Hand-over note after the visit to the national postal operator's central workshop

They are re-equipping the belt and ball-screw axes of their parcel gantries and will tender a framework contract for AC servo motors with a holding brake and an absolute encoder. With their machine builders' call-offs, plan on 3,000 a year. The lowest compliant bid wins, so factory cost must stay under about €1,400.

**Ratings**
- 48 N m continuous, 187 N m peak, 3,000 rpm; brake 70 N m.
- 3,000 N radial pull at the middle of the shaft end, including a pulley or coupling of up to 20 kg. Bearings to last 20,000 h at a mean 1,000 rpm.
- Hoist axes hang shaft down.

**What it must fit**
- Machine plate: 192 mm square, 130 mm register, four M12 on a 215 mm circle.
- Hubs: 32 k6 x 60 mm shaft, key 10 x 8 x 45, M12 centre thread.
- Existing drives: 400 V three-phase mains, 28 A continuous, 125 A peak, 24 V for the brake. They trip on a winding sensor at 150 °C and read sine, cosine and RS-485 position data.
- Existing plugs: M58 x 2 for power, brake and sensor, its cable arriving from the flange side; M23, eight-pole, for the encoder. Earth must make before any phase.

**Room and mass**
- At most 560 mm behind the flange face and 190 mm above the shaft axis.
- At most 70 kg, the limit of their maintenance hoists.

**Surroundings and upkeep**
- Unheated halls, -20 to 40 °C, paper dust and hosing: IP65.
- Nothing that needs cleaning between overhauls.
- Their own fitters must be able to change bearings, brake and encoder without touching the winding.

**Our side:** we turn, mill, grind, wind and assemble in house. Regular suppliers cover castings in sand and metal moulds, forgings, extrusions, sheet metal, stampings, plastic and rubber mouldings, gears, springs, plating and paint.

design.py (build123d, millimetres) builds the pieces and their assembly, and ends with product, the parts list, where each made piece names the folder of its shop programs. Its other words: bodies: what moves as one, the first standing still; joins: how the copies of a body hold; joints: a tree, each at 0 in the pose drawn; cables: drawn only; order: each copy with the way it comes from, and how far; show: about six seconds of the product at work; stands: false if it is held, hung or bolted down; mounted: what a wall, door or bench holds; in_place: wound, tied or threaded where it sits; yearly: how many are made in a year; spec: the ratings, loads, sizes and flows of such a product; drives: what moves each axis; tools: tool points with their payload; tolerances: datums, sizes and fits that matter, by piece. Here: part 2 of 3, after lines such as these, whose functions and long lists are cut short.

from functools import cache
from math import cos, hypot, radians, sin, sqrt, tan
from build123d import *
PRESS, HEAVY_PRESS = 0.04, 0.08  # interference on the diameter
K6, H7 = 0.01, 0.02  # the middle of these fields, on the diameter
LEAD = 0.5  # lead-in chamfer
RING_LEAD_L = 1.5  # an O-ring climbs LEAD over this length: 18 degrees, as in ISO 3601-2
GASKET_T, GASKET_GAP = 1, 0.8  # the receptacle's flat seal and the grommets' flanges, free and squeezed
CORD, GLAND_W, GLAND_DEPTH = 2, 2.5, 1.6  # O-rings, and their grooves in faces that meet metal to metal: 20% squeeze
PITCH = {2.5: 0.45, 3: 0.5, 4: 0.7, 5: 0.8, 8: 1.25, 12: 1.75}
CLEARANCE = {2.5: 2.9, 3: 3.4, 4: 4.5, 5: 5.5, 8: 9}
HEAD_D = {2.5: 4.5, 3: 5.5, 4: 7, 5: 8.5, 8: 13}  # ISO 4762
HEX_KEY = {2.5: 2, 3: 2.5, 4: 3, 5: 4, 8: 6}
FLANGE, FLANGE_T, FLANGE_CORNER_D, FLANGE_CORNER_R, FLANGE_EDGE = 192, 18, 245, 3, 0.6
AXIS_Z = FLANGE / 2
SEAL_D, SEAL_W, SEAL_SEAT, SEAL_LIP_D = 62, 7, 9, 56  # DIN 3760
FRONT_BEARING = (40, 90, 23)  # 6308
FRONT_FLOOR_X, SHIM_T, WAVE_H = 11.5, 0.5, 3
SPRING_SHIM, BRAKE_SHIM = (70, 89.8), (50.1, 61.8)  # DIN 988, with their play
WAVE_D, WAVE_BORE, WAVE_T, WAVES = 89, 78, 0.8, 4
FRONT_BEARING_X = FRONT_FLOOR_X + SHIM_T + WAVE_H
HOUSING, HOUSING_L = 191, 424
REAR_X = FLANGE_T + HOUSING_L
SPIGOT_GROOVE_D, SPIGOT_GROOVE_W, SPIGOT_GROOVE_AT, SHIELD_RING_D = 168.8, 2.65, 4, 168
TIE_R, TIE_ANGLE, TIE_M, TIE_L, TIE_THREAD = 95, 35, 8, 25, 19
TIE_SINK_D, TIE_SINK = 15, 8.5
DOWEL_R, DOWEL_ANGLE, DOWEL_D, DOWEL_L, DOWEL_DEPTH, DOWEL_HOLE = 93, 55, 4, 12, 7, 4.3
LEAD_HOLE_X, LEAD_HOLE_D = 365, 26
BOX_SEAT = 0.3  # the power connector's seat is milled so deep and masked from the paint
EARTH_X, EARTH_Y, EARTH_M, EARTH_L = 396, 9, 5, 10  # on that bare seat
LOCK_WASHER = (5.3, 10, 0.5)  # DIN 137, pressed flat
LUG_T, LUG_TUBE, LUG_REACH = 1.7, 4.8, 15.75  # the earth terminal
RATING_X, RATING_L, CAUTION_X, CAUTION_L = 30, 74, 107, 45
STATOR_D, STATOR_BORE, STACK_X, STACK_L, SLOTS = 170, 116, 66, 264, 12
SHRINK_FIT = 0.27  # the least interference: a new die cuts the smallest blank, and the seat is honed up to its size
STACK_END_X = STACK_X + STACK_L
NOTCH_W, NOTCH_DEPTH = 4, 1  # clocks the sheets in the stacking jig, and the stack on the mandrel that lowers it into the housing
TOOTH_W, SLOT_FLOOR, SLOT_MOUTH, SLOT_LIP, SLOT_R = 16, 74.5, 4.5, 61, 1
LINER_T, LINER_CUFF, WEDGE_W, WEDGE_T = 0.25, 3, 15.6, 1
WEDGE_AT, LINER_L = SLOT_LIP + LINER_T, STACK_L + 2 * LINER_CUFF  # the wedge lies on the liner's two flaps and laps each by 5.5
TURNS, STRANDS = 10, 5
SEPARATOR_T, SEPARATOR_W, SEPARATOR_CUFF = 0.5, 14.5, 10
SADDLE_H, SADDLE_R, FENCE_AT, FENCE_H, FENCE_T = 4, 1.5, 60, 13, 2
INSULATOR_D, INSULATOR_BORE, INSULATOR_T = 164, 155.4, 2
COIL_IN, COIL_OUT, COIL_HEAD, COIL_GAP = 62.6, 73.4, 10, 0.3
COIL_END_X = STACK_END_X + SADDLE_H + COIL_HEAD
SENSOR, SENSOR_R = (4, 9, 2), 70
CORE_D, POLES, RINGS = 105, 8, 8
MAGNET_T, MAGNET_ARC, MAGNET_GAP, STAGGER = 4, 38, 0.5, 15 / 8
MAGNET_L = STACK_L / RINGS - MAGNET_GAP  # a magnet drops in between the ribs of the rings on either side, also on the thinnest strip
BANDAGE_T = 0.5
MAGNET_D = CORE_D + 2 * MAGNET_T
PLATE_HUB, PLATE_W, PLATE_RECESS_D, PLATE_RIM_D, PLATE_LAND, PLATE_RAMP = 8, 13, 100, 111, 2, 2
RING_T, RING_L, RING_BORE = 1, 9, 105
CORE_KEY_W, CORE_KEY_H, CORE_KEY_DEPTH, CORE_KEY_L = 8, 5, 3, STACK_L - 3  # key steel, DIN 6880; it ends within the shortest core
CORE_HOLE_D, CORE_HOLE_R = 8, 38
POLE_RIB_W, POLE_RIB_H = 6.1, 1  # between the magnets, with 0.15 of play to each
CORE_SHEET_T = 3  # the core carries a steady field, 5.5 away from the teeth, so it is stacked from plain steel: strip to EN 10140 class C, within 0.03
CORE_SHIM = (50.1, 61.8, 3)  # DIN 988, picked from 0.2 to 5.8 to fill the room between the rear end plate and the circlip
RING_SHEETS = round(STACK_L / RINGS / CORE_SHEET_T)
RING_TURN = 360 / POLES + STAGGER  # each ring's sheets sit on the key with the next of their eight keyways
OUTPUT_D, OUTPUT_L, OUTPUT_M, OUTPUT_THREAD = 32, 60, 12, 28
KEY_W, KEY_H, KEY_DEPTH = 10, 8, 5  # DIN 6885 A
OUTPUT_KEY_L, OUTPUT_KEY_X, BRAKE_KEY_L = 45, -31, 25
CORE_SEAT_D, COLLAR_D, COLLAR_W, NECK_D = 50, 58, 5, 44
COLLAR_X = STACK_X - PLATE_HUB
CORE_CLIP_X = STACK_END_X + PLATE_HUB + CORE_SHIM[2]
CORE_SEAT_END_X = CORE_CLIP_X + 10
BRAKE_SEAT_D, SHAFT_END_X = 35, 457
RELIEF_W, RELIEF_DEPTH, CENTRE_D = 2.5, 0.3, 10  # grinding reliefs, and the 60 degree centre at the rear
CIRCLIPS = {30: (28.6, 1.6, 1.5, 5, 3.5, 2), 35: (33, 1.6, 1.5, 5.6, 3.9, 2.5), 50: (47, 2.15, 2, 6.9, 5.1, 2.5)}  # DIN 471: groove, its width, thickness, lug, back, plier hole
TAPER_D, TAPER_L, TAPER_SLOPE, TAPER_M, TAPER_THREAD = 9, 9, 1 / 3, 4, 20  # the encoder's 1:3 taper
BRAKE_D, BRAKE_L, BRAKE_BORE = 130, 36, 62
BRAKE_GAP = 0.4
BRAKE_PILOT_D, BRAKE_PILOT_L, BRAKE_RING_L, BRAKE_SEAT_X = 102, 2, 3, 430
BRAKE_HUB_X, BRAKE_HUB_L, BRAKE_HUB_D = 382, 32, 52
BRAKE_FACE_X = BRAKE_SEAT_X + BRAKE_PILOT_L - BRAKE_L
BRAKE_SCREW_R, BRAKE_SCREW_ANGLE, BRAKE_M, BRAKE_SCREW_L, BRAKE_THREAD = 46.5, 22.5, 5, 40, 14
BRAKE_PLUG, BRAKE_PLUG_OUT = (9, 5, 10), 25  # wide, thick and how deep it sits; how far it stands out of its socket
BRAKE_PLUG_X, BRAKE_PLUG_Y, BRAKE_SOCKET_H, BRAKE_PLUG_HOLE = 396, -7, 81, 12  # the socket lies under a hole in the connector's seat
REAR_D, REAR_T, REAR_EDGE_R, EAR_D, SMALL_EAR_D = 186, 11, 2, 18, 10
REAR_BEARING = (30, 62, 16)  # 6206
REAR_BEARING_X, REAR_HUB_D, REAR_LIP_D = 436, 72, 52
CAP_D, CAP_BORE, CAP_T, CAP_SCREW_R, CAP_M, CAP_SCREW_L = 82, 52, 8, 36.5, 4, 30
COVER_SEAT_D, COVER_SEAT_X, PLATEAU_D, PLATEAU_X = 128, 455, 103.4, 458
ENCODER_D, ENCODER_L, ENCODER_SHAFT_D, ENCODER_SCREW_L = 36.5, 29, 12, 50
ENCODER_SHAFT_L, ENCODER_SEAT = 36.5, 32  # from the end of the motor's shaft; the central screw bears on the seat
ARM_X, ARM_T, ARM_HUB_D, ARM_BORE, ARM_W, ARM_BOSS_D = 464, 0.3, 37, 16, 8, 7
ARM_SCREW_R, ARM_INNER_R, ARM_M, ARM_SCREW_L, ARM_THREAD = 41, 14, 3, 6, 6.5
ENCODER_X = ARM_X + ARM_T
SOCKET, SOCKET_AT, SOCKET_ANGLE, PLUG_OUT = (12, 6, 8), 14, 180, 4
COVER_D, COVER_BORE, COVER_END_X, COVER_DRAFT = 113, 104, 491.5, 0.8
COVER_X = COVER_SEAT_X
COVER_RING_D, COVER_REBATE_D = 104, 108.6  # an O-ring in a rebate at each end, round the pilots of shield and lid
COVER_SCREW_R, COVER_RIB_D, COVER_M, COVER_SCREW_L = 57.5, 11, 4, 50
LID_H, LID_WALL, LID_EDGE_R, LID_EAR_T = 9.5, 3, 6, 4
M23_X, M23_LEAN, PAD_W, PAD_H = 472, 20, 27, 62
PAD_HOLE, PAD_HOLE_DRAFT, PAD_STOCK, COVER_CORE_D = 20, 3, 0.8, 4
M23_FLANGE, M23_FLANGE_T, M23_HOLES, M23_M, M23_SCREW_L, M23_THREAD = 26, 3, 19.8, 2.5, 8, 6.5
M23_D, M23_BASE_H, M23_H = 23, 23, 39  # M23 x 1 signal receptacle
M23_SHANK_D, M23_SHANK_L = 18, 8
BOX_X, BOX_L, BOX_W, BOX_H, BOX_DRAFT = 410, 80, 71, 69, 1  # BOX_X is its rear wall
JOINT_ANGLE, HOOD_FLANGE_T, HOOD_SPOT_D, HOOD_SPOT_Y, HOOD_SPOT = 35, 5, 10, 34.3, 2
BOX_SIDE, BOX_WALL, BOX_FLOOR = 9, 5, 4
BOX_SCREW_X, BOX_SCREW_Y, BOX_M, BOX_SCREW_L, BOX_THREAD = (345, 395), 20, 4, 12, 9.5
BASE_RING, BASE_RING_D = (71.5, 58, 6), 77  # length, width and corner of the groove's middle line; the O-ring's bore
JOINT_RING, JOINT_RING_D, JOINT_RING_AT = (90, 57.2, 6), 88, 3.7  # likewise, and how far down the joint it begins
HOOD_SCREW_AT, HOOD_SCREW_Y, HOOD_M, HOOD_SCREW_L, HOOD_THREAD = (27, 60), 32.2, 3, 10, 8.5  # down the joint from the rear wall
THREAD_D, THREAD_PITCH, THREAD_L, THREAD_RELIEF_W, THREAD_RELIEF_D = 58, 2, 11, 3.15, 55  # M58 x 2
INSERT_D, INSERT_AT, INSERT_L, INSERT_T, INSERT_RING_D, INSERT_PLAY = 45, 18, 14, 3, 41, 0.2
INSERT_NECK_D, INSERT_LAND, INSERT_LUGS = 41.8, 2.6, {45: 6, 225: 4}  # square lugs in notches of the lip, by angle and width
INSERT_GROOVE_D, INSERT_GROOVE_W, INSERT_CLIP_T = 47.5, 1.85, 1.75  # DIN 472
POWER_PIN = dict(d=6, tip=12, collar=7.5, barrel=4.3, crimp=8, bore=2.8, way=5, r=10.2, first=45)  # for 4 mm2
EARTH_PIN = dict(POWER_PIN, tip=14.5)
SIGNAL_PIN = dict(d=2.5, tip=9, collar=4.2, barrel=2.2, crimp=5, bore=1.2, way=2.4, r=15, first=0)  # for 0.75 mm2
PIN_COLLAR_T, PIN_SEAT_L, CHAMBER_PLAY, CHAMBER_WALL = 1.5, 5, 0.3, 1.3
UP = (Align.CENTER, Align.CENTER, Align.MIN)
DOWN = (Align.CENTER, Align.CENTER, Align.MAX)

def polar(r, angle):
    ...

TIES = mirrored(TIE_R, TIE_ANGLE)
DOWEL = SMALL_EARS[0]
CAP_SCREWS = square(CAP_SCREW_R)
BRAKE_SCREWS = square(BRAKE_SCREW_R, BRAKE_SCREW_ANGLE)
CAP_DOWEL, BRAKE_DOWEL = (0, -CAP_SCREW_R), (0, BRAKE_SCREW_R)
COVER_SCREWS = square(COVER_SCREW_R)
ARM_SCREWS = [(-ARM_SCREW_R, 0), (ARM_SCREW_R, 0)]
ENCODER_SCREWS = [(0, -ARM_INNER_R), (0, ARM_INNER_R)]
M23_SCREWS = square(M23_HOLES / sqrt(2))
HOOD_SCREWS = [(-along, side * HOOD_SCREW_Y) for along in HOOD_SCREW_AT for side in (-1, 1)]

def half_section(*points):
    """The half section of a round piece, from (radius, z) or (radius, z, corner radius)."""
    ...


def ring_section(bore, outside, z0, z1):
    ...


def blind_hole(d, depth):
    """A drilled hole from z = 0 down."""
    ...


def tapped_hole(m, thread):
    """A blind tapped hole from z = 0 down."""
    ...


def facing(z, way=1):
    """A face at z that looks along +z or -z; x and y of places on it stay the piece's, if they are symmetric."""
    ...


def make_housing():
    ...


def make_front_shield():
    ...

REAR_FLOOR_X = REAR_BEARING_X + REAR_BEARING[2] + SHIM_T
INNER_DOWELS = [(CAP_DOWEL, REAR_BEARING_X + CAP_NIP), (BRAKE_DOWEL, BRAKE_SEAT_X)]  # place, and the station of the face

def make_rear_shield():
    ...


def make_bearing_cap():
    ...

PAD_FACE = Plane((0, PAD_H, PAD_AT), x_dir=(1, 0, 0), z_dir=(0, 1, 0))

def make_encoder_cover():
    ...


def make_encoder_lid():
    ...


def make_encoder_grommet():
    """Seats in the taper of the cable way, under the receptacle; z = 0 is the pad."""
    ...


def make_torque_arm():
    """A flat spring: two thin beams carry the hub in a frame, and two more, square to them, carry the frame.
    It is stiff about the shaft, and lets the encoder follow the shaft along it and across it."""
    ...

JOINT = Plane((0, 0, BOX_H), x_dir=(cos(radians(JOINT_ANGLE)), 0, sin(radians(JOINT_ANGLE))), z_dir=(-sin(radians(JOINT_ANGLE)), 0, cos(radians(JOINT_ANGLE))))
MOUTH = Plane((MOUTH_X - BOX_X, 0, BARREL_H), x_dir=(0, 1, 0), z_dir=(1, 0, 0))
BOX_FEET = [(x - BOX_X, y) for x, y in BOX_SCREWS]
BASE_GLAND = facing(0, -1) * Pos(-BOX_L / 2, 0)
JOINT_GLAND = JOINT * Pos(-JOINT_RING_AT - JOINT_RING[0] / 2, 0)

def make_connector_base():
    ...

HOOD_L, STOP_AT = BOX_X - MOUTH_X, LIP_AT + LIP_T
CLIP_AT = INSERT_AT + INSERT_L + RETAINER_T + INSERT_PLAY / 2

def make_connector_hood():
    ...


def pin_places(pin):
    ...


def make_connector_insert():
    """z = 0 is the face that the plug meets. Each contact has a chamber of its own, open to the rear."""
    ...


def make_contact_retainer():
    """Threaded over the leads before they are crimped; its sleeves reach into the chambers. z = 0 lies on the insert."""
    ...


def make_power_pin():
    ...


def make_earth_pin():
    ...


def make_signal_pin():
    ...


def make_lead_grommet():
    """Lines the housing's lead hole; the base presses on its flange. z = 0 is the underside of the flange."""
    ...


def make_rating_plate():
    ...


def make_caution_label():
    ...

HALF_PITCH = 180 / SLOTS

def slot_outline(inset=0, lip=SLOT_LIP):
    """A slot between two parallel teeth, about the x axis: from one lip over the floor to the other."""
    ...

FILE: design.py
@cache
def slot_shape():
    mouth = [(SLOT_LIP, -SLOT_MOUTH / 2), (STATOR_BORE / 2 - 1, -SLOT_MOUTH / 2), (STATOR_BORE / 2 - 1, SLOT_MOUTH / 2), (SLOT_LIP, SLOT_MOUTH / 2)]
    with BuildSketch() as slot:
        with BuildLine():
            Polyline(*slot_outline(), *mouth, close=True)
        make_face()
        fillet(slot.vertices().group_by(Axis.X)[-2], SLOT_R)
    return slot.sketch


@cache
def stator_outline():
    with BuildSketch() as outline:
        Circle((STATOR_D + SHRINK_FIT) / 2)
        with Locations((0, STATOR_D / 2)):
            RectangleRounded(NOTCH_W, 2 * NOTCH_DEPTH, LEAD, mode=Mode.SUBTRACT)
        Circle(STATOR_BORE / 2, mode=Mode.SUBTRACT)
        with PolarLocations(0, SLOTS, HALF_PITCH):
            add(slot_shape(), mode=Mode.SUBTRACT)
    return outline.sketch


def make_stator_pack():
    with BuildPart() as pack:
        extrude(stator_outline(), STACK_L)
    return pack.part


def make_slot_liner():
    """Lines the whole slot, and folds in behind both tooth tips as far as the mouth."""
    with BuildPart() as liner:
        with BuildSketch(Plane.XY.offset(-LINER_CUFF)):
            add(slot_body(0, SLOT_LIP))
            add(slot_body(LINER_T, WEDGE_AT), mode=Mode.SUBTRACT)
            with Locations((SLOT_LIP, 0)):
                Rectangle(4 * LINER_T, SLOT_MOUTH, mode=Mode.SUBTRACT)
        extrude(amount=LINER_L)
    return liner.part


def slot_body(inset, lip):
    with BuildSketch() as body:
        with BuildLine():
            Polyline(*slot_outline(inset, lip), close=True)
        make_face()
        fillet(body.vertices().group_by(Axis.X)[-2], SLOT_R - inset)
    return body.sketch


def make_slot_wedge():
    with BuildPart() as wedge:
        Box(WEDGE_T, WEDGE_W, LINER_L, align=(Align.MIN, Align.CENTER, Align.MIN))
    return wedge.part


def make_phase_separator():
    """Stands on the wedge, between the two coils of a slot."""
    with BuildPart() as separator:
        Box(SEPARATOR_W, SEPARATOR_T, STACK_L + 2 * SEPARATOR_CUFF, align=(Align.MIN, Align.CENTER, Align.CENTER))
    return separator.part


def make_end_insulator():
    wall = INSULATOR_BORE / 2
    with BuildPart() as tooth:
        with BuildSketch(Plane.YZ.offset(FENCE_AT - 1)) as saddle:
            Rectangle(TOOTH_W, SADDLE_H, align=(Align.CENTER, Align.MIN))
            fillet(saddle.vertices().group_by(Axis.Y)[-1], SADDLE_R)
        extrude(amount=wall - FENCE_AT + 2)
        with BuildSketch():
            with Locations((FENCE_AT + FENCE_T / 2, 0)):
                Rectangle(FENCE_T + 0.4, TOOTH_W - 0.4)
        extrude(amount=FENCE_H, taper=1)
    with BuildPart() as insulator:
        revolve(half_section((wall, 0), (INSULATOR_D / 2, 0), (INSULATOR_D / 2, INSULATOR_T), (wall + FENCE_T + 0.4, INSULATOR_T), (wall + FENCE_T + 0.2, FENCE_H), (wall + 0.2, FENCE_H)), Axis.Z)
        with PolarLocations(0, SLOTS):
            add(tooth.part)
    return insulator.part


def make_coil():
    """The turns about the tooth on the x axis; z = 0 is the middle of the stack."""
    window = STACK_L + 2 * SADDLE_H
    with BuildPart() as coil:
        for at in (COIL_IN, COIL_OUT):
            with BuildSketch(Plane.YZ.offset(at)):
                RectangleRounded(2 * (at * tan(radians(HALF_PITCH)) - COIL_GAP), window + 2 * COIL_HEAD, COIL_HEAD)
        loft(ruled=True)
        with BuildSketch(Plane.YZ):
            RectangleRounded(TOOTH_W + 2 * LINER_T, window, SADDLE_R)
        extrude(amount=STATOR_D / 2, mode=Mode.SUBTRACT)
    return coil.part


def make_temperature_sensor():
    with BuildPart() as sensor:
        Box(*SENSOR, align=UP)
        fillet(sensor.edges().filter_by(Axis.Y).group_by(Axis.Z)[-1], 1)
    return sensor.part


# ---------------------------------------------------------------- rotor
def shaft_steps():
    """Diameter, first and last station of each step, from the drive end."""
    shoulder = FRONT_BEARING_X + FRONT_BEARING[2]
    return [(OUTPUT_D + K6, -OUTPUT_L, 0), (FRONT_BEARING[0] + K6, 0, shoulder), (CORE_SEAT_D, shoulder, COLLAR_X - COLLAR_W), (COLLAR_D, COLLAR_X - COLLAR_W, COLLAR_X),
            (CORE_SEAT_D, COLLAR_X, CORE_SEAT_END_X), (NECK_D, CORE_SEAT_END_X, BRAKE_HUB_X), (BRAKE_SEAT_D, BRAKE_HUB_X, REAR_BEARING_X), (REAR_BEARING[0] + K6, REAR_BEARING_X, SHAFT_END_X)]


SHAFT_RELIEFS = [(OUTPUT_D, -RELIEF_W), (FRONT_BEARING[0], FRONT_BEARING_X + FRONT_BEARING[2] - RELIEF_W), (CORE_SEAT_D, COLLAR_X), (BRAKE_SEAT_D, BRAKE_HUB_X), (REAR_BEARING[0], REAR_BEARING_X)]
SHAFT_CLIPS = {CORE_SEAT_D: CORE_CLIP_X, BRAKE_SEAT_D: BRAKE_HUB_X + BRAKE_HUB_L, REAR_BEARING[0]: REAR_BEARING_X + REAR_BEARING[2]}
BRAKE_KEY_X = BRAKE_HUB_X + BRAKE_HUB_L / 2
KEYWAYS = [(OUTPUT_D, OUTPUT_KEY_X, OUTPUT_KEY_L), (BRAKE_SEAT_D, BRAKE_KEY_X, BRAKE_KEY_L)]
CORE_KEYWAY = (STACK_X - CORE_KEY_W / 2, STACK_X + CORE_KEY_L + 1 + CORE_KEY_W / 2)  # its round ends leave the key 1 of end play
TAPER_END_D = TAPER_D - TAPER_L * TAPER_SLOPE


def shaft_outline():
    """(radius, station) from the drive end to the rear; each step has a lead-in on the side away from the collar."""
    points = []
    for d, start, end in shaft_steps():
        r, (along, down) = d / 2, (3, 1) if start == 0 or end == CORE_SEAT_END_X else (LEAD, LEAD)
        points += [(r - down, start), (r, start + along)] if start < COLLAR_X else [(r, start)]
        points += [(r, end - along), (r - down, end)] if end >= COLLAR_X else [(r, end)]
    return points


def make_shaft():
    """z = 0 is the shoulder in the plane of the flange face."""
    with BuildPart() as shaft:
        revolve(half_section((0, -OUTPUT_L), *shaft_outline(), (0, SHAFT_END_X)), Axis.Z)
        for d, at in SHAFT_RELIEFS:
            revolve(ring_section(d - 2 * RELIEF_DEPTH, d + 1, at, at + RELIEF_W), Axis.Z, mode=Mode.SUBTRACT)
        for d, at in SHAFT_CLIPS.items():
            revolve(ring_section(CIRCLIPS[d][0], d + 1, at, at + CIRCLIPS[d][1]), Axis.Z, mode=Mode.SUBTRACT)
        for d, at, length in KEYWAYS:
            with BuildSketch(Plane((0, d / 2 - KEY_DEPTH, at), x_dir=(0, 0, 1), z_dir=(0, 1, 0))):
                SlotOverall(length, KEY_W)
            extrude(amount=KEY_H, mode=Mode.SUBTRACT)
        with BuildSketch(Plane((0, CORE_SEAT_D / 2 - CORE_KEY_DEPTH, sum(CORE_KEYWAY) / 2), x_dir=(0, 0, 1), z_dir=(0, 1, 0))):
            SlotOverall(CORE_KEYWAY[1] - CORE_KEYWAY[0], CORE_KEY_W)
        extrude(amount=KEY_H, mode=Mode.SUBTRACT)
        with Locations(facing(-OUTPUT_L, -1)):
            add(tapped_hole(OUTPUT_M, OUTPUT_THREAD), mode=Mode.SUBTRACT)
            Cone(OUTPUT_M / 2 - 1, OUTPUT_M / 2 + 1, 2 / tan(radians(30)), align=DOWN, mode=Mode.SUBTRACT)
        with Locations(facing(SHAFT_END_X)):
            add(tapped_hole(TAPER_M, TAPER_THREAD), mode=Mode.SUBTRACT)
            Cone(TAPER_END_D / 2, TAPER_D / 2, TAPER_L, align=DOWN, mode=Mode.SUBTRACT)
            Cone(CENTRE_D / 2 - 2, CENTRE_D / 2, 2 / tan(radians(30)), align=DOWN, mode=Mode.SUBTRACT)
    return shaft.part


def make_rotor_sheet():
    """Ribs locate the magnets, and the eight keyways give the rings their stagger."""
    with BuildPart() as sheet:
        with BuildSketch():
            Circle(CORE_D / 2)
            with PolarLocations(CORE_D / 2, POLES, 180 / POLES):
                RectangleRounded(2 * POLE_RIB_H, POLE_RIB_W, 0.3)
            Circle((CORE_SEAT_D - HEAVY_PRESS) / 2, mode=Mode.SUBTRACT)
            with PolarLocations(CORE_SEAT_D / 2, RINGS, 90, -RINGS * RING_TURN):
                RectangleRounded(2 * (CORE_KEY_H - CORE_KEY_DEPTH + LEAD), CORE_KEY_W + 0.05, 0.3, mode=Mode.SUBTRACT)
            with PolarLocations(CORE_HOLE_R, POLES):
                Circle(CORE_HOLE_D / 2, mode=Mode.SUBTRACT)
        extrude(amount=CORE_SHEET_T)
    return sheet.part


def make_core_key():
    with BuildPart() as key:
        Box(CORE_KEY_L, CORE_KEY_W, CORE_KEY_H, align=UP)
    return key.part


def plate_outline():
    """The end plate's outside, from the stack outward."""
    return [(MAGNET_D / 2, 0), (MAGNET_D / 2, PLATE_LAND), (PLATE_RIM_D / 2, PLATE_LAND + PLATE_RAMP), (PLATE_RIM_D / 2, PLATE_W)]


def plate_bore():
    bore = (CORE_SEAT_D - HEAVY_PRESS) / 2
    return [(PLATE_RECESS_D / 2, PLATE_W), (PLATE_RECESS_D / 2, PLATE_HUB), (bore + LEAD, PLATE_HUB), (bore, PLATE_HUB - LEAD), (bore, LEAD), (bore + LEAD, 0)]


def make_rotor_end_plate():
    with BuildPart() as plate:
        revolve(half_section(*plate_outline(), *plate_bore()), Axis.Z)
    return plate.part


RING_SEAT_D = PLATE_RIM_D + 2 * BANDAGE_T + 0.1
RING_D = MAGNET_D + 2 * BANDAGE_T


def make_securing_ring():
    """Pushed over the edge of the bandage before its resin cures; z = 0 is its open end."""
    seat, out = RING_SEAT_D / 2, RING_D / 2
    with BuildPart() as ring:
        revolve(half_section((seat + 0.3, 0), (out, 0), (out, RING_L + RING_T), (RING_BORE / 2, RING_L + RING_T), (RING_BORE / 2, RING_L), (seat, RING_L), (seat, 1)), Axis.Z)
    return ring.part


def make_magnet():
    with BuildPart() as magnet:
        revolve(Rot(0, 0, -MAGNET_ARC / 2) * ring_section(CORE_D, MAGNET_D, 0, MAGNET_L), Axis.Z, MAGNET_ARC)
    return magnet.part


def make_bandage():
    """z = 0 is the middle of the stack."""
    half = [(r, STACK_L / 2 + min(z, PLATE_W - 1)) for r, z in plate_outline()[1:]]
    inside = [(r, -z) for r, z in reversed(half)] + half
    with BuildPart() as bandage:
        revolve(half_section(*inside, *[(r + BANDAGE_T, z) for r, z in reversed(inside)]), Axis.Z)
    return bandage.part


# ---------------------------------------------------------------- bought units
def bearing_sizes(bore, outside):
    """Radii of the inner ring's shoulder, the outer ring's shoulder, the pitch circle and a ball."""
    section = (outside - bore) / 2
    return bore / 2 + 0.33 * section, outside / 2 - 0.28 * section, (bore + outside) / 4, 0.29 * section


def make_inner_ring(bore, outside, width):
    shoulder, _, pitch, ball = bearing_sizes(bore, outside)
    with BuildPart() as ring:
        revolve(half_section((bore / 2, 0, 1), (shoulder, 0), (shoulder, width), (bore / 2, width, 1)), Axis.Z)
        with Locations((0, 0, width / 2)):
            Torus(pitch, ball + 0.03, mode=Mode.SUBTRACT)
    return ring.part


def make_outer_ring(bore, outside, width):
    """With both seals and the row of balls, drawn as a ring."""
    shoulder, land, pitch, ball = bearing_sizes(bore, outside)
    r, out = shoulder + 0.05, outside / 2
    with BuildPart() as ring:
        revolve(half_section((r, 0.6), (land, 0.6), (land, 0), (out, 0, 1), (out, width, 1), (land, width), (land, width - 0.6), (r, width - 0.6)), Axis.Z)
        with Locations((0, 0, width / 2)):
            Torus(pitch, ball)
    return ring.part


def make_wave_spring():
    rise = (WAVE_H - WAVE_T) / 2
    rims = [Edge.make_spline([(*polar(d / 2, a), rise + rise * cos(radians(WAVES * a))) for a in range(0, 360, 9)], periodic=True) for d in (WAVE_BORE, WAVE_D)]
    with BuildPart() as spring:
        extrude(Face.make_surface_from_curves(*rims), amount=WAVE_T, dir=(0, 0, 1))
    return spring.part


def make_washer(bore, outside, thickness):
    with BuildPart() as washer:
        revolve(ring_section(bore, outside, 0, thickness), Axis.Z)
    return washer.part


def make_shaft_seal():
    r, w = FRONT_BEARING[0] / 2, SEAL_W
    h = SEAL_D / 2 - r
    case = [(0.93, 0), (1, 0.1), (1, 0.9), (0.93, 1), (0.76, 1), (0.72, 0.95), (0.72, 0.28)]
    lip = [(0.3, 0.28), (0.25, 0.42), (0.3, 0.56), (0.4, 0.66), (0.36, 0.88), (0.3, 0.95), (0.23, 0.95), (0, 0.72), (0.205, 0.28), (0.22, 0)]
    with BuildPart() as seal:
        revolve(half_section(*[(r + a * h, b * w) for a, b in case], *[(r + a * w, b * w) for a, b in lip]), Axis.Z)
    return seal.part


def make_o_ring(bore):
    with BuildPart() as ring:
        Torus((bore + CORD) / 2, CORD / 2)
    return ring.part


def make_laid_o_ring(length, width, corner):
    """An O-ring as it lies in a groove of that middle line, squeezed alike by the groove's floor and by the face at z = 0."""
    with BuildSketch(Plane.XY.offset(-GLAND_DEPTH / 2)) as path:
        RectangleRounded(length, width, corner)
    with BuildPart() as ring:
        with BuildSketch(Plane.YZ):
            with Locations((width / 2, -GLAND_DEPTH / 2)):
                Circle(CORD / 2)
        sweep(path=path.wire())
    return ring.part


def make_key(length):
    with BuildPart() as key:
        with BuildSketch():
            SlotOverall(length, KEY_W)
        extrude(amount=KEY_H)
        chamfer(key.edges().group_by(Axis.Z)[0] + key.edges().group_by(Axis.Z)[-1], LEAD)
    return key.part


def make_shaft_circlip(d):
    groove, _, thickness, lug, back, hole = CIRCLIPS[d]
    inner = groove / 2
    with BuildPart() as clip:
        with BuildSketch():
            with Locations((0, 0.2 * back)):
                Circle(inner + 0.8 * back)
            with Locations((0, -inner)):
                Rectangle(6 * hole, 2 * lug)
            Circle(inner + lug, mode=Mode.INTERSECT)
            Circle(inner, mode=Mode.SUBTRACT)
            Rectangle(2 * hole, groove, align=(Align.CENTER, Align.MAX), mode=Mode.SUBTRACT)
            with Locations((-2 * hole, -inner - lug / 2 + 0.5), (2 * hole, -inner - lug / 2 + 0.5)):
                Circle(hole / 2, mode=Mode.SUBTRACT)
        extrude(amount=thickness)
    return clip.part


def make_bore_circlip():
    outer, back, lug, hole = INSERT_GROOVE_D / 2, 4.3, 6.2, 2.5
    with BuildPart() as clip:
        with BuildSketch():
            Circle(outer)
            with Locations((0, -0.2 * back)):
                Circle(outer - 0.8 * back, mode=Mode.SUBTRACT)
            with Locations((0, -outer)):
                Rectangle(7 * hole, 2 * lug)
            Circle(outer, mode=Mode.INTERSECT)
            Rectangle(3 * hole, 2 * outer, align=(Align.CENTER, Align.MAX), mode=Mode.SUBTRACT)
            with Locations((-2.5 * hole, lug - outer - hole), (2.5 * hole, lug - outer - hole)):
                Circle(hole / 2, mode=Mode.SUBTRACT)
        extrude(amount=INSERT_CLIP_T)
    return clip.part


@cache
def make_screw(m, length):
    """ISO 4762."""
    with BuildPart() as screw:
        revolve(half_section((0, -length), (0.42 * m, -length), (m / 2, 0.08 * m - length), (m / 2, 0), (HEAD_D[m] / 2, 0), (HEAD_D[m] / 2, 0.9 * m), (HEAD_D[m] / 2 - 0.1 * m, m), (0, m)), Axis.Z)
        with BuildSketch(Plane.XY.offset(m)):
            RegularPolygon(HEX_KEY[m] / 2, 6, major_radius=False)
        extrude(amount=-0.55 * m, mode=Mode.SUBTRACT)
    return screw.part


def make_dowel(d, length):
    """ISO 2338."""
    with BuildPart() as dowel:
        Cylinder(d / 2, length, align=UP)
        chamfer(dowel.edges().filter_by(GeomType.CIRCLE), d / 10)
    return dowel.part


def make_brake_body():
    """Yoke with coil, magnets, friction face and a keyed socket; z = 0 is the friction face."""
    seat, out = BRAKE_L - BRAKE_PILOT_L, BRAKE_D / 2
    wide, thick, deep = BRAKE_PLUG
    with BuildPart() as body:
        revolve(half_section((BRAKE_BORE / 2, 0), (42, 0), (42, 1), (56, 1), (56, 0), (out, 0), (out, BRAKE_L - 1), (out - 1, BRAKE_L), (BRAKE_PILOT_D / 2 + LEAD, BRAKE_L), (BRAKE_PILOT_D / 2, BRAKE_L - LEAD),
                             (BRAKE_PILOT_D / 2, seat), (CAP_D / 2 + 1, seat), (CAP_D / 2 + 1, seat - 3), (BRAKE_BORE / 2, seat - 3)), Axis.Z)
        with Locations(facing(seat)):
            with Locations(*BRAKE_SCREWS):
                add(tapped_hole(BRAKE_M, BRAKE_THREAD), mode=Mode.SUBTRACT)
            with Locations(BRAKE_DOWEL):
                add(blind_hole(DOWEL_HOLE, DOWEL_DEPTH), mode=Mode.SUBTRACT)
        with Locations(BRAKE_SOCKET):
            Box(wide + 3, thick + 3, deep + 2, align=DOWN)
            with Locations((0, -thick / 2, -2)):
                Box(wide + 3, deep, BRAKE_SOCKET_H - out + 1, align=(Align.CENTER, Align.MAX, Align.MAX))
            add(plug_shape(BRAKE_PLUG, 0), mode=Mode.SUBTRACT)
    return body.part


BRAKE_SOCKET = Plane((BRAKE_PLUG_Y, BRAKE_SOCKET_H, BRAKE_PLUG_X - BRAKE_FACE_X), x_dir=(1, 0, 0), z_dir=(0, 1, 0))


def make_brake_hub():
    """Hub, flat spring and armature plate, released; z = 0 lies on the shaft's shoulder."""
    bore, hub, face = (BRAKE_SEAT_D - PRESS) / 2, BRAKE_HUB_D / 2, BRAKE_FACE_X - BRAKE_GAP - BRAKE_HUB_X
    with BuildPart() as rotor:
        revolve(half_section((bore + LEAD, 0), (50, 0), (50, 6), (46, 6), (46, 6.7), (BRAKE_D / 2 - 1, 6.7), (BRAKE_D / 2 - 1, face), (BRAKE_BORE / 2, face), (BRAKE_BORE / 2, 6),
                             (hub, 6), (hub, BRAKE_HUB_L), (bore, BRAKE_HUB_L), (bore, LEAD)), Axis.Z)
        Box(KEY_W + 0.02, bore + KEY_H - KEY_DEPTH + 0.3, BRAKE_HUB_L, align=(Align.CENTER, Align.MIN, Align.MIN), mode=Mode.SUBTRACT)
    return rotor.part


def make_encoder_body():
    """Case with code disc, gear train and circuit board inside, and a keyed socket on its side."""
    wide, high, deep = SOCKET
    with BuildPart() as body:
        revolve(half_section((ENCODER_SHAFT_D / 2 + 0.05, 0), (ENCODER_D / 2, 0), (ENCODER_D / 2, ENCODER_L, 1.5), (ENCODER_SHAFT_D / 2 + 0.05, ENCODER_L)), Axis.Z)
        with Locations(facing(0, -1)):
            with Locations(*ENCODER_SCREWS):
                add(tapped_hole(ARM_M, ARM_THREAD), mode=Mode.SUBTRACT)
        with Locations(SOCKET_FACE):
            Box(wide + 2, high + 2, deep - 1, align=DOWN)
            add(plug_shape(SOCKET, 0), mode=Mode.SUBTRACT)
    return body.part


SOCKET_FACE = Plane((*polar(ENCODER_D / 2 + 2, SOCKET_ANGLE), SOCKET_AT), x_dir=(*polar(1, SOCKET_ANGLE + 90), 0), z_dir=(*polar(1, SOCKET_ANGLE), 0))


def plug_shape(sizes, out, grip=0):
    """Two cut corners key it."""
    wide, high, deep = sizes
    with BuildPart() as plug:
        with BuildSketch(Plane.XY.offset(2 - deep)) as face:
            Rectangle(wide + grip, high + grip)
            chamfer(face.vertices().group_by(Axis.Y)[-1], 1.5)
        extrude(amount=deep - 2 + out)
    return plug.part


def make_encoder_plug():
    return plug_shape(SOCKET, PLUG_OUT, PRESS)


def make_brake_plug():
    return plug_shape(BRAKE_PLUG, BRAKE_PLUG_OUT, PRESS)


def make_encoder_shaft():
    """z = 0 is the end of the motor shaft."""
    hole, nose = CLEARANCE[TAPER_M] / 2, TAPER_L - 1
    with BuildPart() as shaft:
        revolve(half_section((hole, -nose), ((TAPER_D - nose * TAPER_SLOPE) / 2, -nose), (TAPER_D / 2, 0), (TAPER_D / 2, 2), (ENCODER_SHAFT_D / 2, 2),
                             (ENCODER_SHAFT_D / 2, ENCODER_SHAFT_L), (HEAD_D[TAPER_M] / 2 + 0.5, ENCODER_SHAFT_L), (HEAD_D[TAPER_M] / 2 + 0.5, ENCODER_SEAT), (hole, ENCODER_SEAT)), Axis.Z)
    return shaft.part


def make_m23_seal():
    with BuildPart() as seal:
        with BuildSketch():
            RectangleRounded(M23_FLANGE, M23_FLANGE, 3)
            Circle(PAD_HOLE / 2, mode=Mode.SUBTRACT)
            with Locations(*M23_SCREWS):
                Circle(CLEARANCE[M23_M] / 2, mode=Mode.SUBTRACT)
        extrude(amount=GASKET_T)
    return seal.part


def make_m23_base():
    """Flange and body of the signal receptacle; z = 0 lies on its seal."""
    with BuildPart() as base:
        with BuildSketch():
            RectangleRounded(M23_FLANGE, M23_FLANGE, 3)
        extrude(amount=M23_FLANGE_T)
        with BuildSketch(Plane.XY.offset(M23_FLANGE_T)):
            RectangleRounded(M23_D, M23_D, 4)
        extrude(amount=M23_BASE_H - M23_FLANGE_T)
        with Locations((0, 0, M23_BASE_H)):
            Cylinder(M23_FLANGE / 2, 3, align=DOWN)
        with Locations(facing(M23_FLANGE_T)):
            with Locations(*M23_SCREWS):
                Cylinder(HEAD_D[M23_M] / 2 + 0.2, M23_BASE_H, align=UP, mode=Mode.SUBTRACT)
                Hole(CLEARANCE[M23_M] / 2, M23_FLANGE_T)
        Hole(M23_SHANK_D / 2, M23_BASE_H)
    return base.part


def make_m23_barrel():
    """The threaded shell with its insert and eight pins; z = 0 lies on the base, which grips its shank."""
    r, high = M23_D / 2, M23_H - M23_BASE_H
    with BuildPart() as barrel:
        revolve(half_section((0, 0), (r - 0.6, 0), (r - 0.6, 1), (r, 1.6), (r, high - 6), (r - 0.6, high - 5.4), (r - 0.6, high - 0.4), (r - 1, high), (r - 1.8, high), (r - 1.8, 4), (0, 4)), Axis.Z)
        Cylinder((M23_SHANK_D + PRESS) / 2, M23_SHANK_L, align=DOWN)
        with Locations(facing(4)):
            with PolarLocations(5.5, 8):
                Cylinder(0.5, 7, align=UP)
            with Locations((0, r - 2)):
                Box(2, 2, high - 6, align=UP)
    return barrel.part


def make_ring_terminal():
    width, barrel = 8.5, 7
    with BuildPart() as lug:
        with BuildSketch():
            SlotCenterPoint((LUG_REACH / 6, 0), (0, 0), width)
            Circle(2.65, mode=Mode.SUBTRACT)
        extrude(amount=LUG_T)
        with BuildSketch(Plane.YZ.offset(LUG_REACH - barrel - 1)):
            with Locations((0, LUG_TUBE / 2 + 0.1)):
                Circle(LUG_TUBE / 2)
                Circle(1.55, mode=Mode.SUBTRACT)
        extrude(amount=barrel + 1)
    return lug.part


# ---------------------------------------------------------------- places
def at(x, place=(0, 0), turn=0, flip=False):
    """A round piece at a station, turned about the shaft; flipped, its z points to the drive end."""
    return Location(Plane((x, 0, AXIS_Z), x_dir=(0, 1, 0), z_dir=(1, 0, 0))) * Rot(0, 0, turn) * Pos(*place) * Rot(0, 180 * flip, 0)


def in_keyway(d, x, depth=KEY_DEPTH):
    return Pos(x, 0, AXIS_Z + d / 2 - depth)

def on_side(x, length):
    return Location(Plane.XZ.offset(HOUSING / 2)) * Pos(x + length / 2, AXIS_Z)


SEAT_Z = AXIS_Z + HOUSING / 2 - BOX_SEAT
SQUEEZE = (GASKET_T - GASKET_GAP) / 2
BOX = Pos(BOX_X, 0, SEAT_Z)
INSERT = BOX * Location(MOUTH.offset(INSERT_AT))
COVER = at(COVER_X, turn=-M23_LEAN)
PAD = COVER * Location(PAD_FACE.offset(GASKET_GAP))
PLUG = at(ENCODER_X) * Location(SOCKET_FACE)
BRAKE_PLUG_AT = at(BRAKE_FACE_X) * Location(BRAKE_SOCKET)
LUG = Pos(EARTH_X, EARTH_Y, SEAT_Z) * Rot(0, 0, 180)
MIDDLE_X = STACK_X + STACK_L / 2
TEETH = [60 + k * 360 / SLOTS for k in range(SLOTS)]
SENSOR_AT = at(COIL_END_X, (SENSOR_R, 0), TEETH[0])
GROOVE_MIDDLE = SPIGOT_GROOVE_AT + SPIGOT_GROOVE_W / 2


def magnet_places(first):
    """Station and angle of every second pole's magnets, ring by ring."""
    return [(STACK_X + MAGNET_GAP / 2 + ring * STACK_L / RINGS, pole * 360 / POLES + ring * STAGGER) for ring in range(RINGS) for pole in range(first, POLES, 2)]


if __name__ == "__main__":
    rotor_sheet, magnet, coil = make_rotor_sheet(), make_magnet(), make_coil()
    liner, wedge, separator, insulator = make_slot_liner(), make_slot_wedge(), make_phase_separator(), make_end_insulator()
    end_plate, securing_ring, cover_ring = make_rotor_end_plate(), make_securing_ring(), make_o_ring(COVER_RING_D)
    power_pin, signal_pin, dowel, o_ring = make_power_pin(), make_signal_pin(), make_dowel(DOWEL_D, DOWEL_L), make_o_ring(SHIELD_RING_D)
    assembly = Compound(children=[
        at(FLANGE_T) * make_housing(),  # Housing-1
        at(0) * make_front_shield(),  # Front shield-1
        at(REAR_X) * make_rear_shield(),  # Rear shield-1
        *[at(x) * o_ring for x in (FLANGE_T + GROOVE_MIDDLE, REAR_X - GROOVE_MIDDLE)],  # Shield O ring
        *[at(x, DOWEL) * dowel for x in (FLANGE_T + DOWEL_DEPTH - 1 - DOWEL_L, REAR_X - DOWEL_DEPTH + 1)],  # Dowel
        *[at(x + DOWEL_DEPTH - 1 - DOWEL_L, p) * dowel for p, x in INNER_DOWELS],  # Dowel
        *[at(TIE_SINK, p, flip=True) * make_screw(TIE_M, TIE_L) for p in TIES],  # Shield screw
        *[at(REAR_X + REAR_T, p) * make_screw(TIE_M, TIE_L) for p in TIES],  # Shield screw
        on_side(RATING_X, RATING_L) * make_rating_plate(),  # Rating plate-1
        on_side(CAUTION_X, CAUTION_L) * make_caution_label(),  # Caution label-1
        at(STACK_X) * make_stator_pack(),  # Stator pack-1
        *[at(STACK_X, turn=a + HALF_PITCH) * liner for a in TEETH],  # Slot liner
        *[at(STACK_X - LINER_CUFF, (WEDGE_AT, 0), a + HALF_PITCH) * wedge for a in TEETH],  # Slot wedge
        *[at(MIDDLE_X, (WEDGE_AT + WEDGE_T, 0), a + HALF_PITCH) * separator for a in TEETH],  # Phase separator
        at(STACK_X, flip=True) * insulator,  # End insulator-1
        at(STACK_END_X) * insulator,  # End insulator-2
        *[at(MIDDLE_X, turn=a) * coil for a in TEETH],  # Coil
        SENSOR_AT * make_temperature_sensor(),  # Temperature sensor-1
        at(0) * make_shaft(),  # Shaft-1
        in_keyway(CORE_SEAT_D, sum(CORE_KEYWAY) / 2, CORE_KEY_DEPTH) * make_core_key(),  # Core key-1
        *[at(STACK_X + k * CORE_SHEET_T, turn=k // RING_SHEETS * RING_TURN) * rotor_sheet for k in range(RINGS * RING_SHEETS)],  # Rotor sheet
        at(STACK_X, flip=True) * end_plate,  # Rotor end plate-1
        at(STACK_END_X) * end_plate,  # Rotor end plate-2
        at(STACK_END_X + PLATE_HUB) * make_washer(*CORE_SHIM),  # Core shim-1
        at(SHAFT_CLIPS[CORE_SEAT_D]) * make_shaft_circlip(CORE_SEAT_D),  # Core circlip-1
        *[at(x, turn=a) * magnet for x, a in magnet_places(0)],  # North magnet
        *[at(x, turn=a) * magnet for x, a in magnet_places(1)],  # South magnet
        at(MIDDLE_X) * make_bandage(),  # Bandage-1
        at(STACK_X - PLATE_W + RING_L, flip=True) * securing_ring,  # Securing ring-1
        at(STACK_END_X + PLATE_W - RING_L) * securing_ring,  # Securing ring-2
        in_keyway(OUTPUT_D, OUTPUT_KEY_X) * make_key(OUTPUT_KEY_L),  # Output key-1
        at(SEAL_SEAT - SEAL_W) * make_shaft_seal(),  # Shaft seal-1
        at(FRONT_FLOOR_X) * make_washer(*SPRING_SHIM, SHIM_T),  # Spring shim-1
        at(FRONT_FLOOR_X + SHIM_T) * make_wave_spring(),  # Wave spring-1
        at(FRONT_BEARING_X) * make_inner_ring(*FRONT_BEARING),  # Front bearing inner ring-1
        at(FRONT_BEARING_X) * make_outer_ring(*FRONT_BEARING),  # Front bearing outer ring-1
        at(REAR_BEARING_X) * make_inner_ring(*REAR_BEARING),  # Rear bearing inner ring-1
        at(REAR_BEARING_X) * make_outer_ring(*REAR_BEARING),  # Rear bearing outer ring-1
        at(SHAFT_CLIPS[REAR_BEARING[0]]) * make_shaft_circlip(REAR_BEARING[0]),  # Bearing circlip-1
        at(REAR_BEARING_X - CAP_T) * make_bearing_cap(),  # Bearing cap-1
        *[at(PLATEAU_X, p) * make_screw(CAP_M, CAP_SCREW_L) for p in CAP_SCREWS],  # Cap screw
        in_keyway(BRAKE_SEAT_D, BRAKE_KEY_X) * make_key(BRAKE_KEY_L),  # Brake key-1
        at(BRAKE_HUB_X) * make_brake_hub(),  # Brake armature-1
        at(BRAKE_FACE_X) * make_brake_body(),  # Brake body-1
        BRAKE_PLUG_AT * make_brake_plug(),  # Brake plug-1
        at(REAR_FLOOR_X - SHIM_T) * make_washer(*BRAKE_SHIM, SHIM_T),  # Brake shim-1
        at(SHAFT_CLIPS[BRAKE_SEAT_D]) * make_shaft_circlip(BRAKE_SEAT_D),  # Brake circlip-1
        *[at(PLATEAU_X, p) * make_screw(BRAKE_M, BRAKE_SCREW_L) for p in BRAKE_SCREWS],  # Brake screw
        at(ENCODER_X) * make_encoder_body(),  # Encoder body-1
        at(SHAFT_END_X) * make_encoder_shaft(),  # Encoder shaft-1
        at(SHAFT_END_X + ENCODER_SEAT) * make_screw(TAPER_M, ENCODER_SCREW_L),  # Encoder screw-1
        at(ARM_X) * make_torque_arm(),  # Torque arm-1
        *[at(ARM_X, p, flip=True) * make_screw(ARM_M, ARM_SCREW_L) for p in ENCODER_SCREWS],  # Arm screw
        *[at(ENCODER_X, p) * make_screw(ARM_M, ARM_SCREW_L) for p in ARM_SCREWS],  # Arm screw
        PLUG * make_encoder_plug(),  # Encoder plug-1
        *[at(x) * cover_ring for x in (COVER_X + GLAND_DEPTH / 2, COVER_END_X - GLAND_DEPTH / 2)],  # Cover O ring
        COVER * make_encoder_cover(),  # Encoder cover-1
        at(COVER_END_X) * make_encoder_lid(),  # Encoder lid-1
        *[at(COVER_END_X + LID_EAR_T, p) * make_screw(COVER_M, COVER_SCREW_L) for p in COVER_SCREWS],  # Cover screw
        PAD * Pos(0, 0, -GASKET_GAP - SQUEEZE) * make_m23_seal(),  # Receptacle seal-1
        PAD * Pos(0, 0, -GASKET_GAP) * make_encoder_grommet(),  # Encoder grommet-1
        PAD * make_m23_base(),  # Encoder connector base-1
        PAD * Pos(0, 0, M23_BASE_H) * make_m23_barrel(),  # Encoder connector barrel-1
        *[PAD * Pos(*p, M23_FLANGE_T) * make_screw(M23_M, M23_SCREW_L) for p in M23_SCREWS],  # Receptacle screw
        BOX * Location(BASE_GLAND) * make_laid_o_ring(*BASE_RING),  # Base O ring-1
        Pos(LEAD_HOLE_X, 0, SEAT_Z - GASKET_GAP - SQUEEZE) * make_lead_grommet(),  # Lead grommet-1
        BOX * make_connector_base(),  # Connector base-1
        *[BOX * Pos(*p, BOX_FLOOR) * make_screw(BOX_M, BOX_SCREW_L) for p in BOX_FEET],  # Base screw
        LUG * make_ring_terminal(),  # Earth terminal-1
        LUG * Pos(0, 0, LUG_T) * make_washer(*LOCK_WASHER),  # Lock washer-1
        LUG * Pos(0, 0, LUG_T + LOCK_WASHER[2]) * make_screw(EARTH_M, EARTH_L),  # Earth screw-1
        BOX * Location(JOINT_GLAND) * make_laid_o_ring(*JOINT_RING),  # Joint O ring-1
        BOX * make_connector_hood(),  # Connector hood-1
        *[BOX * Location(JOINT) * Pos(*p, HOOD_FLANGE_T - HOOD_SPOT) * make_screw(HOOD_M, HOOD_SCREW_L) for p in HOOD_SCREWS],  # Hood screw
        INSERT * make_connector_insert(),  # Connector insert-1
        INSERT * Pos(0, 0, INSERT_L) * make_contact_retainer(),  # Contact retainer-1
        BOX * Location(MOUTH.offset(STOP_AT + RING_LEAD_L + INSERT_LAND / 2)) * make_o_ring(INSERT_RING_D),  # Insert O ring-1
        BOX * Location(MOUTH.offset(THREAD_L + THREAD_RELIEF_W - CORD / 2)) * make_o_ring(THREAD_RELIEF_D),  # Thread O ring-1
        BOX * Location(MOUTH.offset(CLIP_AT)) * Rot(0, 0, 45) * make_bore_circlip(),  # Insert circlip-1
        *[INSERT * Pos(*p) * power_pin for p in pin_places(POWER_PIN)[:3]],  # Power pin
        INSERT * Pos(*pin_places(EARTH_PIN)[3]) * make_earth_pin(),  # Earth pin-1
        *[INSERT * Pos(*p) * signal_pin for p in pin_places(SIGNAL_PIN)],  # Signal pin
    ])


# ---------------------------------------------------------------- product
def copies(name, count, first=1):
    return [f"{name}-{k}" for k in range(first, first + count)]


def made(folder, material, finish):
    return {"folder": folder, "material": material, "finish": finish}


def bought(name, material, finish, grams, **more):
    return {"bought": name, "material": material, "finish": finish, "grams": grams, **more}


def screw(m, length):
    return {"bought": f"ISO4762 M{m}x{length}", "finish": "blackened steel"}


def static_seal(bore):
    return {"bought": f"ORING {bore}x{CORD}", "material": "rubber FKM"}


def threads(m, places, start, end):
    return [{"male": False, "d": m, "pitch": PITCH[m], "from": [*p, start], "to": [*p, end]} for p in places]


def put(names, way=None, travel=None):
    step = {"put": [names] if isinstance(names, str) else names}
    return {**step, "from": list(way), "travel": travel} if way else step


def wire(d, finish, *points):
    return {"d": d, "finish": finish, "through": [["stator", [round(v, 2) for v in p], [round(v, 3) for v in way]] for p, way in points]}


def inside(x, r, angle):
    """A point in the motor, by station, radius and angle about the shaft."""
    y, z = polar(r, angle)
    return x, y, AXIS_Z + z


def around(angle, way=1):
    return (0, *polar(way, angle + 90))


def outward(angle, way=1):
    return (0, *polar(way, angle))


def pin_end(pin, k):
    return tuple((INSERT * Pos(*pin_places(pin)[k], PIN_SEAT_L + pin["crimp"])).position)


REARWARD, FORWARD, UPWARD, DOWNWARD = (1, 0, 0), (-1, 0, 0), (0, 0, 1), (0, 0, -1)
PHASE_R, LEAD_SIDE = (64.4, 68, 71.6), 3.5  # where a coil's two leads leave its head: a radius for each phase, and degrees to each side
JUMPER_RISE, JUMPER_BEND = 14, 12  # over the winding head, and the degrees that each bend takes


def jumper(start, end, r):
    """From the end of one coil over the winding head to a lead of another."""
    arc = [start + JUMPER_BEND, *([(start + end) / 2] if end - start > 45 else []), end - JUMPER_BEND]
    return wire(3, "brown plastic", (inside(COIL_END_X, r, start), REARWARD), *[(inside(COIL_END_X + JUMPER_RISE, r, a), around(a)) for a in arc], (inside(COIL_END_X, r, end), FORWARD))


LOOP_X, LOOP_Z, LOOP_R = 382, SEAT_Z + 38, 13  # each lead has a loop of 60 to spare, so that insert and hood go together beside the open base


def lead_loop(pin, k, lane, r=LOOP_R):
    """From a contact to the rear of the connector, and round to face forward again."""
    return [(pin_end(pin, k), REARWARD), ((LOOP_X, lane, LOOP_Z + r), REARWARD), ((LOOP_X + r, lane, LOOP_Z), DOWNWARD), ((LOOP_X, lane, LOOP_Z - r), FORWARD)]


def through_grommet(x, y):
    return [((LEAD_HOLE_X + x, y, SEAT_Z + z), DOWNWARD) for z in (10, -9)]


def phase_lead(k, lane, through, bend, way):
    """bend: y and height above the shaft where it swings over to its coil."""
    return wire(4.2, "black plastic", *lead_loop(POWER_PIN, k, lane), *through_grommet(*through), ((LEAD_HOLE_X - 1, bend[0], AXIS_Z + bend[1]), way), (inside(COIL_END_X, PHASE_R[k], TEETH[k] - LEAD_SIDE), FORWARD))


def earth_lead(lane):
    """It has the most slack in the connector, so that it is the last to be strained."""
    return wire(4.2, "#7fb530 plastic", *lead_loop(EARTH_PIN, 3, lane), ((LEAD_HOLE_X + 2, lane, LOOP_Z - LOOP_R + 3), FORWARD), ((LEAD_HOLE_X - 10, lane - 2, SEAT_Z + 16), DOWNWARD),
                ((LEAD_HOLE_X + 2, EARTH_Y + 1, SEAT_Z + 4), REARWARD), (tuple((LUG * Pos(LUG_REACH, 0, LUG_TUBE / 2)).position), REARWARD))


def sensor_lead(k, lane, r, through, side, colour):
    return wire(1.6, colour, *lead_loop(SIGNAL_PIN, k, lane, r), *through_grommet(*through), (inside(LEAD_HOLE_X - 9 - side / 2, 76, 73 + side), (-0.2, *polar(1, -25))), (tuple((SENSOR_AT * Pos(0, side, SENSOR[2])).position), FORWARD))


def brake_lead(k, side, colour):
    """Stays inside the connector, from its contact to the brake's plug."""
    lane = BRAKE_PLUG_Y + side
    return wire(1.8, colour, (pin_end(SIGNAL_PIN, k), REARWARD), ((LOOP_X, lane, LOOP_Z + 20), REARWARD), ((BRAKE_PLUG_X, lane, LOOP_Z + 6), DOWNWARD), (tuple((BRAKE_PLUG_AT * Pos(side, 0, BRAKE_PLUG_OUT)).position), DOWNWARD))


ROTOR_SHEETS = copies("Rotor sheet", RINGS * RING_SHEETS)
COILS, LINERS, WEDGES, SEPARATORS = (copies(name, SLOTS) for name in ("Coil", "Slot liner", "Slot wedge", "Phase separator"))
NORTH, SOUTH = copies("North magnet", RINGS * POLES // 2), copies("South magnet", RINGS * POLES // 2)
POWER_PINS, SIGNAL_PINS = [*copies("Power pin", 3), "Earth pin-1"], copies("Signal pin", 4)
BRAKE = "permanent-magnet holding brake 70 N m, 24 V DC 1.3 A, 130 x 50, bore 35"
ENCODER = "absolute multi-turn encoder, Hiperface, 128 periods, 4096 turns, 7 to 12 V 60 mA, 36 mm, taper shaft"
RECEPTACLE = "M23 signal receptacle, straight, 8 pins, square flange, 50 V 3 A"
JOINT_UP, PAD_UP = tuple(JOINT.z_dir), outward(90 - M23_LEAN)
BLACK = "#1c1d21 paint"

product = {
    "name": "AC servo motor, frame 192, 48 N m, with brake and absolute encoder",
    "yearly": 3000,
    "pieces": {
        "Housing": made("housing", "aluminium 6063-T6", BLACK),
        "Front shield": made("front_shield", "aluminium A356", BLACK),
        "Rear shield": made("rear_shield", "aluminium A380", BLACK),
        "Encoder cover": made("encoder_cover", "aluminium A380", BLACK),
        "Encoder lid": made("encoder_lid", "aluminium A380", BLACK),
        "Connector base": made("connector_base", "aluminium A380", BLACK),
        "Connector hood": made("connector_hood", "aluminium A380", BLACK),
        "Connector insert": made("connector_insert", "PA6-GF30 V0", "dark grey plastic"),
        "Contact retainer": made("contact_retainer", "PA6-GF30 V0", "dark grey plastic"),
        "Power pin": made("power_pin", "brass C360", "silver"),
        "Earth pin": made("earth_pin", "brass C360", "silver"),
        "Signal pin": made("signal_pin", "brass C360", "gold"),
        "Shaft": {**made("shaft", "steel C45", "bright steel"), "threads": threads(OUTPUT_M, [(0, 0)], -OUTPUT_L, OUTPUT_THREAD - OUTPUT_L) + threads(TAPER_M, [(0, 0)], SHAFT_END_X - TAPER_L, SHAFT_END_X - TAPER_THREAD)},
        "Stator pack": made("stator_pack", "electrical steel M400-50A", "steel"),
        "Rotor sheet": made("rotor_sheet", "steel DC01", "steel"),
        "Core key": made("core_key", "steel C45", "bright steel"),
        "End insulator": made("end_insulator", "PPS-GF40", "#d9d2b8 plastic"),
        "Slot wedge": made("slot_wedge", "phenolic laminate", "#8a5a2b plastic"),
        "Rotor end plate": made("rotor_end_plate", "aluminium 6061-T6", "aluminium"),
        "Securing ring": made("securing_ring", "stainless steel 304", "stainless steel"),
        "Bearing cap": made("bearing_cap", "steel C45", "blackened steel"),
        "Torque arm": made("torque_arm", "stainless spring steel 301", "stainless steel"),
        "Lead grommet": made("lead_grommet", "rubber EPDM", "black rubber"),
        "Encoder grommet": made("encoder_grommet", "rubber EPDM", "black rubber"),
        "Rating plate": made("rating_plate", "PET", "#d5d8dc plastic"),
        "Caution label": made("caution_label", "PET", "#e6e6e0 plastic"),
        "Coil": bought(f"enamelled copper winding wire 1.18, class 200, {STRANDS} in hand, {TURNS} turns", "copper", "copper", 302),
        "Slot liner": bought("aramid slot liner paper 0.25, class 155", "aramid paper", "#e8dfc0 plastic", 5),
        "Phase separator": bought("aramid phase insulation strip 14.5 x 0.5, class 155", "aramid paper", "#e8dfc0 plastic", 2),
        "Temperature sensor": bought("silicon temperature sensor KTY84-130, sleeved, with leads", "plastic", "white plastic", 0.2),
        "North magnet": bought(f"NdFeB arc magnet N38UH, R52.5 x 4 x {MAGNET_L}, 38 degrees, north outside", "neodymium", "nickel", 35.2),
        "South magnet": bought(f"NdFeB arc magnet N38UH, R52.5 x 4 x {MAGNET_L}, 38 degrees, south outside", "neodymium", "nickel", 35.2),
        "Bandage": bought("glass fibre banding tape 0.25 x 20, resin impregnated, two layers", "glass fibre", "#c9c08a plastic", 95),
        "Front bearing inner ring": bought("ball bearing 6308-2RS C3, 40 x 90 x 23", "bearing steel 100Cr6", "bright steel", 200),
        "Front bearing outer ring": bought("ball bearing 6308-2RS C3, 40 x 90 x 23", "bearing steel 100Cr6", "bright steel", 435),
        "Rear bearing inner ring": bought("ball bearing 6206-2RS C3, 30 x 62 x 16", "bearing steel 100Cr6", "bright steel", 65),
        "Rear bearing outer ring": bought("ball bearing 6206-2RS C3, 30 x 62 x 16", "bearing steel 100Cr6", "bright steel", 135),
        "Wave spring": bought("wave spring washer for bearing 6308, 89 x 78 x 0.8, 4 waves, free height 6, 250 N", "spring steel", "bright steel", 9),
        "Spring shim": bought("shim ring DIN 988 70 x 90 x 0.5, steel", "steel", "bright steel", 10),
        "Brake shim": bought("shim ring DIN 988 50 x 62 x 0.5, steel", "steel", "bright steel", 4),
        "Core shim": bought("support washer DIN 988 SS 50 x 62 x 3, steel", "steel", "bright steel", 24),
        "Shaft seal": bought("rotary shaft seal 40 x 62 x 7, type A, FKM", "rubber FKM", "#4a3326 rubber", 27),
        "Brake body": bought(BRAKE, "steel, copper coil, magnets", "zinc steel", 2600, threads=threads(BRAKE_M, BRAKE_SCREWS, BRAKE_L - BRAKE_PILOT_L, BRAKE_L - BRAKE_PILOT_L - BRAKE_THREAD)),
        "Brake armature": bought(BRAKE, "steel", "blackened steel", 1100),
        "Encoder body": bought(ENCODER, "aluminium", "#2a5caa plastic", 55, threads=threads(ARM_M, ENCODER_SCREWS, 0, ARM_THREAD)),
        "Encoder shaft": bought(ENCODER, "stainless steel", "stainless steel", 20),
        "Encoder plug": bought("crimp plug, 8 pins, keyed", "PA6-GF30", "white plastic", 1),
        "Brake plug": bought("crimp plug, 2 pins, keyed, 50 V 3 A", "PA6-GF30", "white plastic", 1.5),
        "Encoder connector base": bought(RECEPTACLE, "zinc", BLACK, 40),
        "Encoder connector barrel": bought(RECEPTACLE, "brass", "nickel", 20),
        "Receptacle seal": bought("flat seal for an M23 square flange, 26 x 26 x 1, FKM", "rubber FKM", "black rubber", 0.6),
        "Earth terminal": bought("bare ring terminal 4 mm2, M5", "copper, tinned", "tin", 1.5),
        "Output key": bought("parallel key DIN6885 A 10 x 8 x 45, steel C45", "steel C45", "bright steel", 27),
        "Brake key": bought("parallel key DIN6885 A 10 x 8 x 25, steel C45", "steel C45", "bright steel", 14),
        "Bearing circlip": bought("shaft circlip DIN 471 30 x 1.5, groove 28.6 x 1.6", "spring steel", "blackened steel", 3.2, flexible=True),
        "Brake circlip": bought("shaft circlip DIN 471 35 x 1.5, groove 33 x 1.6", "spring steel", "blackened steel", 4, flexible=True),
        "Core circlip": bought("shaft circlip DIN 471 50 x 2, groove 47 x 2.15", "spring steel", "blackened steel", 10, flexible=True),
        "Insert circlip": bought("bore circlip DIN 472 45 x 1.75, groove 47.5 x 1.85", "spring steel", "blackened steel", 7, flexible=True),
        "Shield O ring": static_seal(SHIELD_RING_D),
        "Cover O ring": static_seal(COVER_RING_D),
        "Base O ring": bought(f"O-ring {BASE_RING_D} x {CORD}, FKM 75", "rubber FKM", "black rubber", 1.4),
        "Joint O ring": bought(f"O-ring {JOINT_RING_D} x {CORD}, FKM 75", "rubber FKM", "black rubber", 1.6),
        "Insert O ring": static_seal(INSERT_RING_D),
        "Thread O ring": static_seal(THREAD_RELIEF_D),
        "Dowel": {"bought": f"ISO2338 {DOWEL_D}x{DOWEL_L}"},
        "Lock washer": {"bought": f"DIN137 M{EARTH_M}", "finish": "zinc steel"},
        # the earth screw has a lock washer; every other screw is set with thread locker
        "Shield screw": screw(TIE_M, TIE_L),
        "Cap screw": screw(CAP_M, CAP_SCREW_L),
        "Brake screw": screw(BRAKE_M, BRAKE_SCREW_L),
        "Encoder screw": screw(TAPER_M, ENCODER_SCREW_L),
        "Arm screw": screw(ARM_M, ARM_SCREW_L),
        "Cover screw": screw(COVER_M, COVER_SCREW_L),
        "Receptacle screw": screw(M23_M, M23_SCREW_L),
        "Base screw": screw(BOX_M, BOX_SCREW_L),
        "Hood screw": screw(HOOD_M, HOOD_SCREW_L),
        "Earth screw": {**screw(EARTH_M, EARTH_L), "finish": "zinc steel"},
    },
    "bodies": {
        "stator": ["Housing-1"],
        "rotor": ["Shaft-1", *ROTOR_SHEETS, *NORTH, *SOUTH, "Bandage-1", *copies("Rotor end plate", 2), *copies("Securing ring", 2), "Output key-1", "Brake key-1", "Brake armature-1",
                  "Core key-1", "Core shim-1", "Core circlip-1", "Brake circlip-1", "Bearing circlip-1",
                  "Front bearing inner ring-1", "Rear bearing inner ring-1", "Encoder shaft-1", "Encoder screw-1"],
    },
